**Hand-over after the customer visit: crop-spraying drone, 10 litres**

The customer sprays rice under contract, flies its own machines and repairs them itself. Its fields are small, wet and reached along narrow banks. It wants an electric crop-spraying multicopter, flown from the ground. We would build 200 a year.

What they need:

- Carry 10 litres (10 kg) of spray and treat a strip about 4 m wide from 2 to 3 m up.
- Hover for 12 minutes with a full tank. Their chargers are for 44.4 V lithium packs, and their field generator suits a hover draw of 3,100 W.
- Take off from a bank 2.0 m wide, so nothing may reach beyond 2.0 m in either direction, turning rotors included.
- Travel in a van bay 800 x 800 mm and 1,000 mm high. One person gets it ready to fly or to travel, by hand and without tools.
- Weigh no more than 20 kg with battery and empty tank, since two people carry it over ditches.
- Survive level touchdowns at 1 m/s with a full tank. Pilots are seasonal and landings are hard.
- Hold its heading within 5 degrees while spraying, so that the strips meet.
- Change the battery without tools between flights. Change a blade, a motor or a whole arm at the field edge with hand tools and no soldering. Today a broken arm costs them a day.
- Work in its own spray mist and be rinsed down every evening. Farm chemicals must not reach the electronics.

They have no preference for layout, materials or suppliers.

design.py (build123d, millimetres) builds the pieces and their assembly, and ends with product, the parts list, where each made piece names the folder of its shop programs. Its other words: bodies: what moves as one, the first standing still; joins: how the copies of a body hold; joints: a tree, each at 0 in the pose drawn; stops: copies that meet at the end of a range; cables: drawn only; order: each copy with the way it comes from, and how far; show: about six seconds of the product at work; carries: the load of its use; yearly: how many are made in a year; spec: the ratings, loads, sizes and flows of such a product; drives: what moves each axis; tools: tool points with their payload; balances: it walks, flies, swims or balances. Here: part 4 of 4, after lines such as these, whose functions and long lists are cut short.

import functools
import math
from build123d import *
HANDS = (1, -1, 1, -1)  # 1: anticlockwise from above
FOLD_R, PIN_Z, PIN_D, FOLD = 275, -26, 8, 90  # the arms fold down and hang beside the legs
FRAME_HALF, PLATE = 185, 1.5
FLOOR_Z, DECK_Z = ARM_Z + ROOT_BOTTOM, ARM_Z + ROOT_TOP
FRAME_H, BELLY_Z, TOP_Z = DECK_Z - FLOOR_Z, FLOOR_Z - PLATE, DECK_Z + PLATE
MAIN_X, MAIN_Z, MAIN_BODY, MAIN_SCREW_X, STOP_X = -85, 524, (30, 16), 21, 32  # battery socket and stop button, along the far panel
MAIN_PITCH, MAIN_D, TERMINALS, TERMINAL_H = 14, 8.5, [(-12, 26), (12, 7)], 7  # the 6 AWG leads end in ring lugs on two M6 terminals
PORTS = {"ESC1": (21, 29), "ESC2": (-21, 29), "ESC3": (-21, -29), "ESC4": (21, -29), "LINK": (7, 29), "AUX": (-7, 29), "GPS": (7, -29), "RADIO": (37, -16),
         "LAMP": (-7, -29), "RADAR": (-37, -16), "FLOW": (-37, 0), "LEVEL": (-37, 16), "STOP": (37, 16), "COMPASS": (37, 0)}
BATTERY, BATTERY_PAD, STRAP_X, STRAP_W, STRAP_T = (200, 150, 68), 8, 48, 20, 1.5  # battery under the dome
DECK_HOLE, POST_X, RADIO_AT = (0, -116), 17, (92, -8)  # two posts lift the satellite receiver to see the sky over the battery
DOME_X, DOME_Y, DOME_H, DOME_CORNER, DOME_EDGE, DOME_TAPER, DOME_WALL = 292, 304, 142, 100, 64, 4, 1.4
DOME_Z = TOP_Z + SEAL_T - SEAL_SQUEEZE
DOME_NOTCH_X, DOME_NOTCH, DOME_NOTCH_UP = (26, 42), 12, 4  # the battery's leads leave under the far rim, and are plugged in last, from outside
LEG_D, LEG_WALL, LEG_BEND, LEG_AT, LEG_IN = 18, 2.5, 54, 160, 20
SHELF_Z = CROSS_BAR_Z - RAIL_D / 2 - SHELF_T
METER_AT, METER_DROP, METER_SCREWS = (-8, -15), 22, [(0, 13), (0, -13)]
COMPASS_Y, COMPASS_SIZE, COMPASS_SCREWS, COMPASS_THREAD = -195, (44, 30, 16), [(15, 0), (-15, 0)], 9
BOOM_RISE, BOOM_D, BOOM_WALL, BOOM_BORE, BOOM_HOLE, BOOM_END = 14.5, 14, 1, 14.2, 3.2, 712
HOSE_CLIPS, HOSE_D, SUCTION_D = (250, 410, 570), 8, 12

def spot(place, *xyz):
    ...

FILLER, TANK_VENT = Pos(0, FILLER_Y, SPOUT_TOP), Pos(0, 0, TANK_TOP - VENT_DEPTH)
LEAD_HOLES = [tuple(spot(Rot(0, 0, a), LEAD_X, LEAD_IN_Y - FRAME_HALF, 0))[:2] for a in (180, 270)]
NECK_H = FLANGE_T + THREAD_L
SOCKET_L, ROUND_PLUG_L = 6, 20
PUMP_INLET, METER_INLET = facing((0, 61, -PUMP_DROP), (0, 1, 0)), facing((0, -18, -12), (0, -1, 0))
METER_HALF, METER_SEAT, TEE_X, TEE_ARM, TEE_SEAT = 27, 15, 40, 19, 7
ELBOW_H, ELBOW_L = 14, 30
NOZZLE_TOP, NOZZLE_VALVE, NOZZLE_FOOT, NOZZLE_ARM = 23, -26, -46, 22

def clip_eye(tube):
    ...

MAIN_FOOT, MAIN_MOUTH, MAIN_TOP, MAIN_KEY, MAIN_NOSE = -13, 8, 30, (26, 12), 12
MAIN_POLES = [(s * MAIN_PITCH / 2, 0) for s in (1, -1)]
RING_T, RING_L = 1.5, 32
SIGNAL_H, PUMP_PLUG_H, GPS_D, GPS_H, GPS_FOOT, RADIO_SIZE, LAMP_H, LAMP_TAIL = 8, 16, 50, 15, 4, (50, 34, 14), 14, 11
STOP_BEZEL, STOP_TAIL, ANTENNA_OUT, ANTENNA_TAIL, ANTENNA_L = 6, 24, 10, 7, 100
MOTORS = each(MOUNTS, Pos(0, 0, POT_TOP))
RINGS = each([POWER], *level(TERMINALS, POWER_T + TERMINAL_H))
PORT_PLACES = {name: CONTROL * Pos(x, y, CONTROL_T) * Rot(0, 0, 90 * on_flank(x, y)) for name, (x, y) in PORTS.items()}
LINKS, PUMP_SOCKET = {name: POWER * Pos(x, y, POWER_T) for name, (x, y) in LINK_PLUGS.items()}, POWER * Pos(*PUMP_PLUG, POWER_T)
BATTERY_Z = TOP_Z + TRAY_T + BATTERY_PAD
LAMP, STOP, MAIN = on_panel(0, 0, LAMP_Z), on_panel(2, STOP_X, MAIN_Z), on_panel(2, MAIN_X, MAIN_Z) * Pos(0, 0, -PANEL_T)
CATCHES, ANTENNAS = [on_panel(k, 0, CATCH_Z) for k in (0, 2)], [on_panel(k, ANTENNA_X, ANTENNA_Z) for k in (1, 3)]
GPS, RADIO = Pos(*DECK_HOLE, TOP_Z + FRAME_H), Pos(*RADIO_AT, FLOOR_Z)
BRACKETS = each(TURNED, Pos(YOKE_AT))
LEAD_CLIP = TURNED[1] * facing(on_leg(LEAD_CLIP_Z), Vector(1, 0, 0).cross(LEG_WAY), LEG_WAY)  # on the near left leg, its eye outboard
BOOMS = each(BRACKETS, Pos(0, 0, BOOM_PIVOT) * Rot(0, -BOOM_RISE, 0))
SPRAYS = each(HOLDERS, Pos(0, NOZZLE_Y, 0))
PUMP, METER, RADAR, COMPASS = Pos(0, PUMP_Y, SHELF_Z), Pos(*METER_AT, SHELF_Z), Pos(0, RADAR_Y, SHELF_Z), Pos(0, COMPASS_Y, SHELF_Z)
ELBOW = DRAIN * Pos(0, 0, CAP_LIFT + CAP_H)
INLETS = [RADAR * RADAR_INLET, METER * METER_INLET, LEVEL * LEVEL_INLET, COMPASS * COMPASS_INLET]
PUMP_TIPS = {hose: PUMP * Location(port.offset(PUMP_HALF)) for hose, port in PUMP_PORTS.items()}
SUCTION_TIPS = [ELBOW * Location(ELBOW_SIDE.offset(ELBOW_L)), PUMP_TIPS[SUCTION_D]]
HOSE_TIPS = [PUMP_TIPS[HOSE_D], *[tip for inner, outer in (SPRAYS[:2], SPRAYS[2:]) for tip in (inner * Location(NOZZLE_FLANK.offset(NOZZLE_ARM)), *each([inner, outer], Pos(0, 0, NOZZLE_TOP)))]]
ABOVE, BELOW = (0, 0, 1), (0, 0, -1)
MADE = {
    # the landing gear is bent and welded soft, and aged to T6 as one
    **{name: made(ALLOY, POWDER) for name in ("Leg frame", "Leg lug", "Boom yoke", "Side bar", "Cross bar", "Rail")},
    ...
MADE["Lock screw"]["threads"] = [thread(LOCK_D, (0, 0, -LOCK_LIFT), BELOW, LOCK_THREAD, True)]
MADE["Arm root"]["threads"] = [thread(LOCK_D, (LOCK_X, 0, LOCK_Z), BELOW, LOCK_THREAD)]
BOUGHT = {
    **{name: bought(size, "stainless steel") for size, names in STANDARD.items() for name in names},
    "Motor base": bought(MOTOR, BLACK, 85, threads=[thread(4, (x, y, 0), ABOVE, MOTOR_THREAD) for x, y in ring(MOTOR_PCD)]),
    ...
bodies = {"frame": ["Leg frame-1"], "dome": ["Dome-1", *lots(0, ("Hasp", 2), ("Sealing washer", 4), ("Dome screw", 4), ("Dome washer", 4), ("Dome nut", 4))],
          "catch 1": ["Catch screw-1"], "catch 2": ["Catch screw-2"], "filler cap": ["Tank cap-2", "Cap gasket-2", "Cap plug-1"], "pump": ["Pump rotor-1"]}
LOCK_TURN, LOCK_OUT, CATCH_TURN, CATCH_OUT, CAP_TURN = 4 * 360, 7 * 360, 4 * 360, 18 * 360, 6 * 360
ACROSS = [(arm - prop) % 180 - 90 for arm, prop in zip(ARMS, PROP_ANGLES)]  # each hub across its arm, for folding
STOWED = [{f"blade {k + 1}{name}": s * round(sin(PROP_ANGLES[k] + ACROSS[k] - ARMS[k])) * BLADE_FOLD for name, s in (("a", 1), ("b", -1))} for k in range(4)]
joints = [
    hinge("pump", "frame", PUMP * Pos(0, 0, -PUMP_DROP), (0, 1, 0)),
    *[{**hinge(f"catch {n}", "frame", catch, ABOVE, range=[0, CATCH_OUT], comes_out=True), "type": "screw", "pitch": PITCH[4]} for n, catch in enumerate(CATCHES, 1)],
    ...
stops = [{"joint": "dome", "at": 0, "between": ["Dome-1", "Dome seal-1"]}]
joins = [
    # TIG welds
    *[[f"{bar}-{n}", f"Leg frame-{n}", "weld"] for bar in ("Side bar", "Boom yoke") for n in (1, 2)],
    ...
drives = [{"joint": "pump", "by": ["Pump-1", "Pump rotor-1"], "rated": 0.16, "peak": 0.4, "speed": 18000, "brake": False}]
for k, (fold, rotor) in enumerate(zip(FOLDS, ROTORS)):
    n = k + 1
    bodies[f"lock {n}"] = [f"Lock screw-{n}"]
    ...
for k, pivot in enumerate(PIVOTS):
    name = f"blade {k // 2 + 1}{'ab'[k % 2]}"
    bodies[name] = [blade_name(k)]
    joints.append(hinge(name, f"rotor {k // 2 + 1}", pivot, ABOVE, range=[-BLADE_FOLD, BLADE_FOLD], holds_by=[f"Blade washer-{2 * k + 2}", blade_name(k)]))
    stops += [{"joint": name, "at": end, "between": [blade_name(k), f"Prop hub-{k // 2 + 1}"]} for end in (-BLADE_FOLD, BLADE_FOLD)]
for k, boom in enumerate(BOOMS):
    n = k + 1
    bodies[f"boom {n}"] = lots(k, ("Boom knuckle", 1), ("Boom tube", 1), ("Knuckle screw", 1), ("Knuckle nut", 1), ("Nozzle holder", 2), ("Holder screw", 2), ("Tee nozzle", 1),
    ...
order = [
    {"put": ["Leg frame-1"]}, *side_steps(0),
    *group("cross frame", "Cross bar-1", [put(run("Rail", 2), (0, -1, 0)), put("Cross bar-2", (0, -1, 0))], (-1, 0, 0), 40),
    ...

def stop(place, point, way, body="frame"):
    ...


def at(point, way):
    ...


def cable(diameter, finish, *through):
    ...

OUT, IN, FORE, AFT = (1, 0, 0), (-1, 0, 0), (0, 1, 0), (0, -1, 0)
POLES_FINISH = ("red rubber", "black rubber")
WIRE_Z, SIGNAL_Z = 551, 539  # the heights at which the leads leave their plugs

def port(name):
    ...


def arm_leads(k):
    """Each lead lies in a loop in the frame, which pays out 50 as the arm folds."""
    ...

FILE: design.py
def battery_leads(k):
    """From the pack, under the dome's rim and round to the plug; and from the socket to the board."""
    x, (pole, _), low = DOME_NOTCH_X[k], MAIN_POLES[k], DOME_Z + DOME_NOTCH_UP + 1.7
    return [cable(MAIN_D, POLES_FINISH[k], at((x - 16, BATTERY[1] / 2, BATTERY_Z + 40), FORE), at((x, DOME_Y / 2 - 6, low), FORE), at((x, FRAME_HALF + MAIN_TOP, low), FORE),
                  at((x + 26, FRAME_HALF + MAIN_TOP + 34, (low + MAIN_Z) / 2), (1, 0, -1)), stop(MAIN, (pole, 0, MAIN_TOP), BELOW)),
            cable(MAIN_D, POLES_FINISH[k], stop(MAIN, (pole, 0, MAIN_FOOT), BELOW), *[stop(RINGS[k], (RING_L + out, 0, MAIN_D / 2 - 0.5), IN) for out in ((28, 3)[k], 0)])]


def sensor_lead(k, name, lane, *way):
    """From the control board through the left grommet, down beside the tank and through the clip on the near left leg, to its unit's plug."""
    (x, y), (dx, dy), (flank, across) = LEAD_HOLES[1], lane, PORTS[name]
    lift, passes = (8, (24, -49)) if flank > 0 else (0, (-49,))  # a lead from the board's right flank crosses it above the others
    return cable(2.8, "black rubber", port(name), *[at((u, across, SIGNAL_Z + lift), IN) for u in passes],
                 at((-115, across / 2 - 40, 520 + lift), (-1, -0.9, -0.2)), at((x + 14 + dx, y + 3 * dy, 512 - dx), (-1, -0.3, 0)),
                 at((x + dx, y + dy, FLOOR_Z + 3), BELOW), at((x + dx, y + dy, BELLY_Z - 2), BELOW), at((x - 5 + dx, y - 6 + dy, 466), (0, -0.5, -1)), at((x - 5 + dx, -140 + dy, 405), (0, -0.5, -1)),
                 stop(LEAD_CLIP, (0, clip_eye(LEG_D) + dx, -dy), OUT), *way, stop(INLETS[k], (0, 0, ROUND_PLUG_L), BELOW))


def boom_hoses(k):
    """The feed lies in a bow under the tray, which pays out as the boom folds. The loop over the inner nozzle is narrow, and folds up below the side bar."""
    body, inner, tip = f"boom {k + 1}", SPRAYS[2 * k], SPRAYS[2 * k + 1]
    feed = [stop(BRACKETS[k], (-40, -28, -8), (1, 0.1, -0.3)), stop(BRACKETS[k], (8, -26, -15), OUT), stop(inner, (-NOZZLE_ARM, 0, NOZZLE_VALVE), OUT, body)]
    start = ([*[stop(METER, (TEE_X + out, 0, -METER_DROP), OUT) for out in (TEE_SEAT, TEE_ARM)], at((84, -58, 152), (0, -1, -0.5)), at((116, -96, 122), (1, 0.2, -0.5))] if k == 0 else
             [*[stop(METER, (TEE_X, 0, -METER_DROP - out), BELOW) for out in (TEE_SEAT, TEE_ARM)], at((8, -62, 96), (-0.7, -1, -0.5)), at((-66, -76, 66), (-1, 0.6, -0.1))])
    onward = [stop(inner, (0, 0, NOZZLE_TOP), ABOVE, body), stop(inner, (30, 2, 68), OUT, body), stop(inner, (56, 4, 48), (0.3, 0, -1), body),
              *[stop(BOOMS[k], (x, clip_eye(BOOM_D), 0), OUT, body) for x in HOSE_CLIPS], stop(tip, (-72, 4, 12), (1, 0, 1.1), body), stop(tip, (-26, 0, 46), OUT, body), stop(tip, (0, 0, NOZZLE_TOP), BELOW, body)]
    return [cable(HOSE_D, "white plastic", *start, *feed), cable(HOSE_D, "white plastic", *onward)]


# Rails
#   44.4 V, 81 A hovering and 283 A in bursts of full thrust: battery with its 300 A fuse, keyed anti-spark plug on the far panel (the isolator), 6 AWG leads, power board
#   5 V for flight, 1 A: its own 100 V converter on the power board, by the LINK lead; it feeds the control board's 3.3 V regulator, and radio and satellite receiver by a fuse each
#   5 V for the units outside, 1 A: a second converter, by the AUX lead; a diode lets it back up the flight rail, which a short outside cannot pull down
# Loads and inputs
#   each motor: three phase leads and a plug from the 80 A controller in its mount, which has two sleeved 10 AWG leads from an XT90 socket (70 A at most) and a signal lead from ESC1 to ESC4
#   pump: one three-core cable from its fused socket, with the speed pulse passed on from the link
#   satellite receiver, compass, radio, lamp, radar, flow meter, level switch: one lead each from their sockets on the control board, each with a resettable fuse; two coaxial leads to the antennas
#   the CAN bus ends in the control board and in the compass, which alone gives the heading; the satellite receiver is a short stub on it
#   stop button: two break contacts side by side, to STOP; pressed, it shuts a gate between the processor and all controllers and the pump, whatever the program does
#   no brakes or encoders; in flight the transmitter's stop command ends the pulses
cables = [
    *battery_leads(0), *battery_leads(1),
    *[lead for k in range(4) for lead in arm_leads(k)],
    *[cable(3.5, "grey plastic", stop(plug, (0, 0, SIGNAL_H), ABOVE), at((plug.position.X, 54, SIGNAL_Z + 5), AFT), stop(PORT_PLACES[name], (0, 0, SIGNAL_H), BELOW)) for name, plug in LINKS.items()],
    cable(3, "black rubber", port("GPS"), at((6, -42, SIGNAL_Z), AFT), at((1, -96, SIGNAL_Z), AFT), at((*DECK_HOLE, DECK_Z - 4), ABOVE), stop(GPS, (0, 0, 0), ABOVE)),
    cable(3, "grey plastic", port("RADIO"), at((52, -16, SIGNAL_Z + 2), OUT), stop(RADIO, (-16, -8, RADIO_SIZE[2]), BELOW)),
    cable(2, "black plastic", stop(RADIO, (RADIO_SIZE[0] / 2, 0, 6), OUT), at((156, 24, 500), (0.2, 1, 0)), stop(ANTENNAS[0], (0, 0, -ANTENNA_TAIL), ABOVE)),
    cable(2, "black plastic", stop(RADIO, (-RADIO_SIZE[0] / 2, 0, 6), IN), at((-90, RADIO_AT[1], 500), IN), stop(ANTENNAS[1], (0, 0, -ANTENNA_TAIL), ABOVE)),
    cable(3, "black rubber", port("LAMP"), at((-7, -42, SIGNAL_Z), AFT), stop(LAMP, (0, 0, -LAMP_TAIL), ABOVE)),
    cable(3, "black rubber", port("STOP"), at((22, 14, 544), IN), at((0, 36, WIRE_Z), FORE), at((-6, 100, 544), (-0.3, 1, -0.1)), stop(STOP, (0, 0, -STOP_TAIL), ABOVE)),
    sensor_lead(0, "RADAR", (0, -2), at((-170, -186, 243), (0.6, 0.7, -1)), at((-105, -135, 186), (1, 0.2, -0.4))),
    sensor_lead(1, "FLOW", (2, 0), at((-178, -172, 245), (0.5, 0.9, -1)), at((-78, -84, 174), (1, 0.3, -0.1))),
    sensor_lead(2, "LEVEL", (0, 2), at((-166, -168, 256), (0.8, 1, -0.3)), at((-30, 20, 240), (1, 0.4, 0))),
    sensor_lead(3, "COMPASS", (-2, 0), at((-174, -194, 234), (0.8, 0.4, -1)), at((-100, COMPASS_Y, 186), (1, 0, -0.3))),
    cable(6, "black rubber", stop(PUMP_SOCKET, (0, 0, PUMP_PLUG_H), ABOVE), at((-63, 160.5, 540), (-1, 0.75, 0)), at((*LEAD_HOLES[0], 518), BELOW), at((*LEAD_HOLES[0], BELLY_Z - 6), BELOW), at((-120, 172, 345), BELOW),
          at((-70, 200, 240), (1, 0.5, -1.4)), at((-22, 212, 182), (0.7, -0.3, -1)), stop(PUMP * PUMP_INLET, (0, 0, ROUND_PLUG_L), BELOW)),
    # hoses: polyurethane tube for 10 bar, 12 x 9 before the pump and 8 x 5.5 after it
    cable(SUCTION_D, "white plastic", stop(SUCTION_TIPS[0], (0, 0, 0), ABOVE), at((92, -75, 238), (0.4, 1, -0.4)), at((100, 5, 178), (-0.1, 1, -0.5)), stop(SUCTION_TIPS[1], (0, 0, 0), BELOW)),
    cable(HOSE_D, "white plastic", stop(HOSE_TIPS[0], (0, 0, 0), ABOVE), at((-72, 17, SHELF_Z - 25), AFT), *[stop(METER, (-x, 0, -METER_DROP), OUT) for x in (METER_HALF, METER_SEAT)]),
    *boom_hoses(0), *boom_hoses(1),
]


def all_of(joint, value, count=4):
    return {f"{joint} {n + 1}": value for n in range(count)}


def flow(bar, start, end, bore):
    return {"of": "water", "bar": bar, "in": list(start), "out": list(end), "bore": bore}


# the spray's way between the hoses: tank and strainer, pump, meter and tee, nozzles
flows = [flow(0.02, spot(FILLER, 0, 0, NECK_H - 4), spot(ELBOW, ELBOW_L - 1, 0, ELBOW_H), 7),
         flow(3.5, *[spot(tip, 0, 0, -1) for tip in PUMP_TIPS.values()], 4),
         flow(3.5, spot(METER, 1 - METER_HALF, 0, -METER_DROP), spot(METER, TEE_X + TEE_ARM - 1, 0, -METER_DROP), 4),
         *[flow(3.5, spot(nozzle, 0, 0, NOZZLE_TOP - 1), spot(nozzle, 0, 0, NOZZLE_FOOT - 10), 0.8) for nozzle in SPRAYS[:2]]]

product = {
    "name": "Four-rotor crop-spraying drone, 10 litres",
    "yearly": 200,
    "pieces": {**{name: {"folder": name.lower().replace(" ", "_"), **data} for name, data in MADE.items()}, **BOUGHT},
    "bodies": bodies, "joins": joins, "joints": joints, "stops": stops, "drives": drives, "order": order, "cables": cables,
    "balances": True,
    "tools": [{"on": "Tank-1", "at": [0, 0, 385], "payload_kg": 10}],
    "carries": [{"on": ["Tank-1"], "newtons": 100}],
    "show": [
        {"move": {**all_of("rotor", 720), "pump": 0}, "seconds": 1},
        {"light": True, "seconds": 0.2},
        {"move": {**all_of("rotor", 3600), "pump": 2880}, "seconds": 2.4, "steady": True},
        {"move": {**{f"rotor {k + 1}": 3960 + HANDS[k] * ACROSS[k] for k in range(4)}, **all_of("lock", LOCK_TURN)}, "seconds": 0.8},
        {"move": {name: angle for blades in STOWED for name, angle in blades.items()}, "seconds": 0.6},
        {"move": {**all_of("arm", FOLD), **all_of("boom", 90 - BOOM_RISE, 2)}, "seconds": 1.2},
        {"move": {**all_of("arm", 0), **all_of("boom", 0, 2)}, "seconds": 1.2},
        {"move": {**{name: 0 for blades in STOWED for name in blades}, **all_of("lock", 0)}, "seconds": 0.6},
    ],
    # the watts are those of hovering with a full tank; the load is one rotor's full thrust
    "spec": {"grams": 18400, "volts": 44.4, "watts": 3580, "run_hours": 0.198, "flows": flows, "loads": [{"on": "Motor mount-1", "newtons": 140, "way": [0, 0, 1], "at": list(MOTORS[0].position)}]},
}
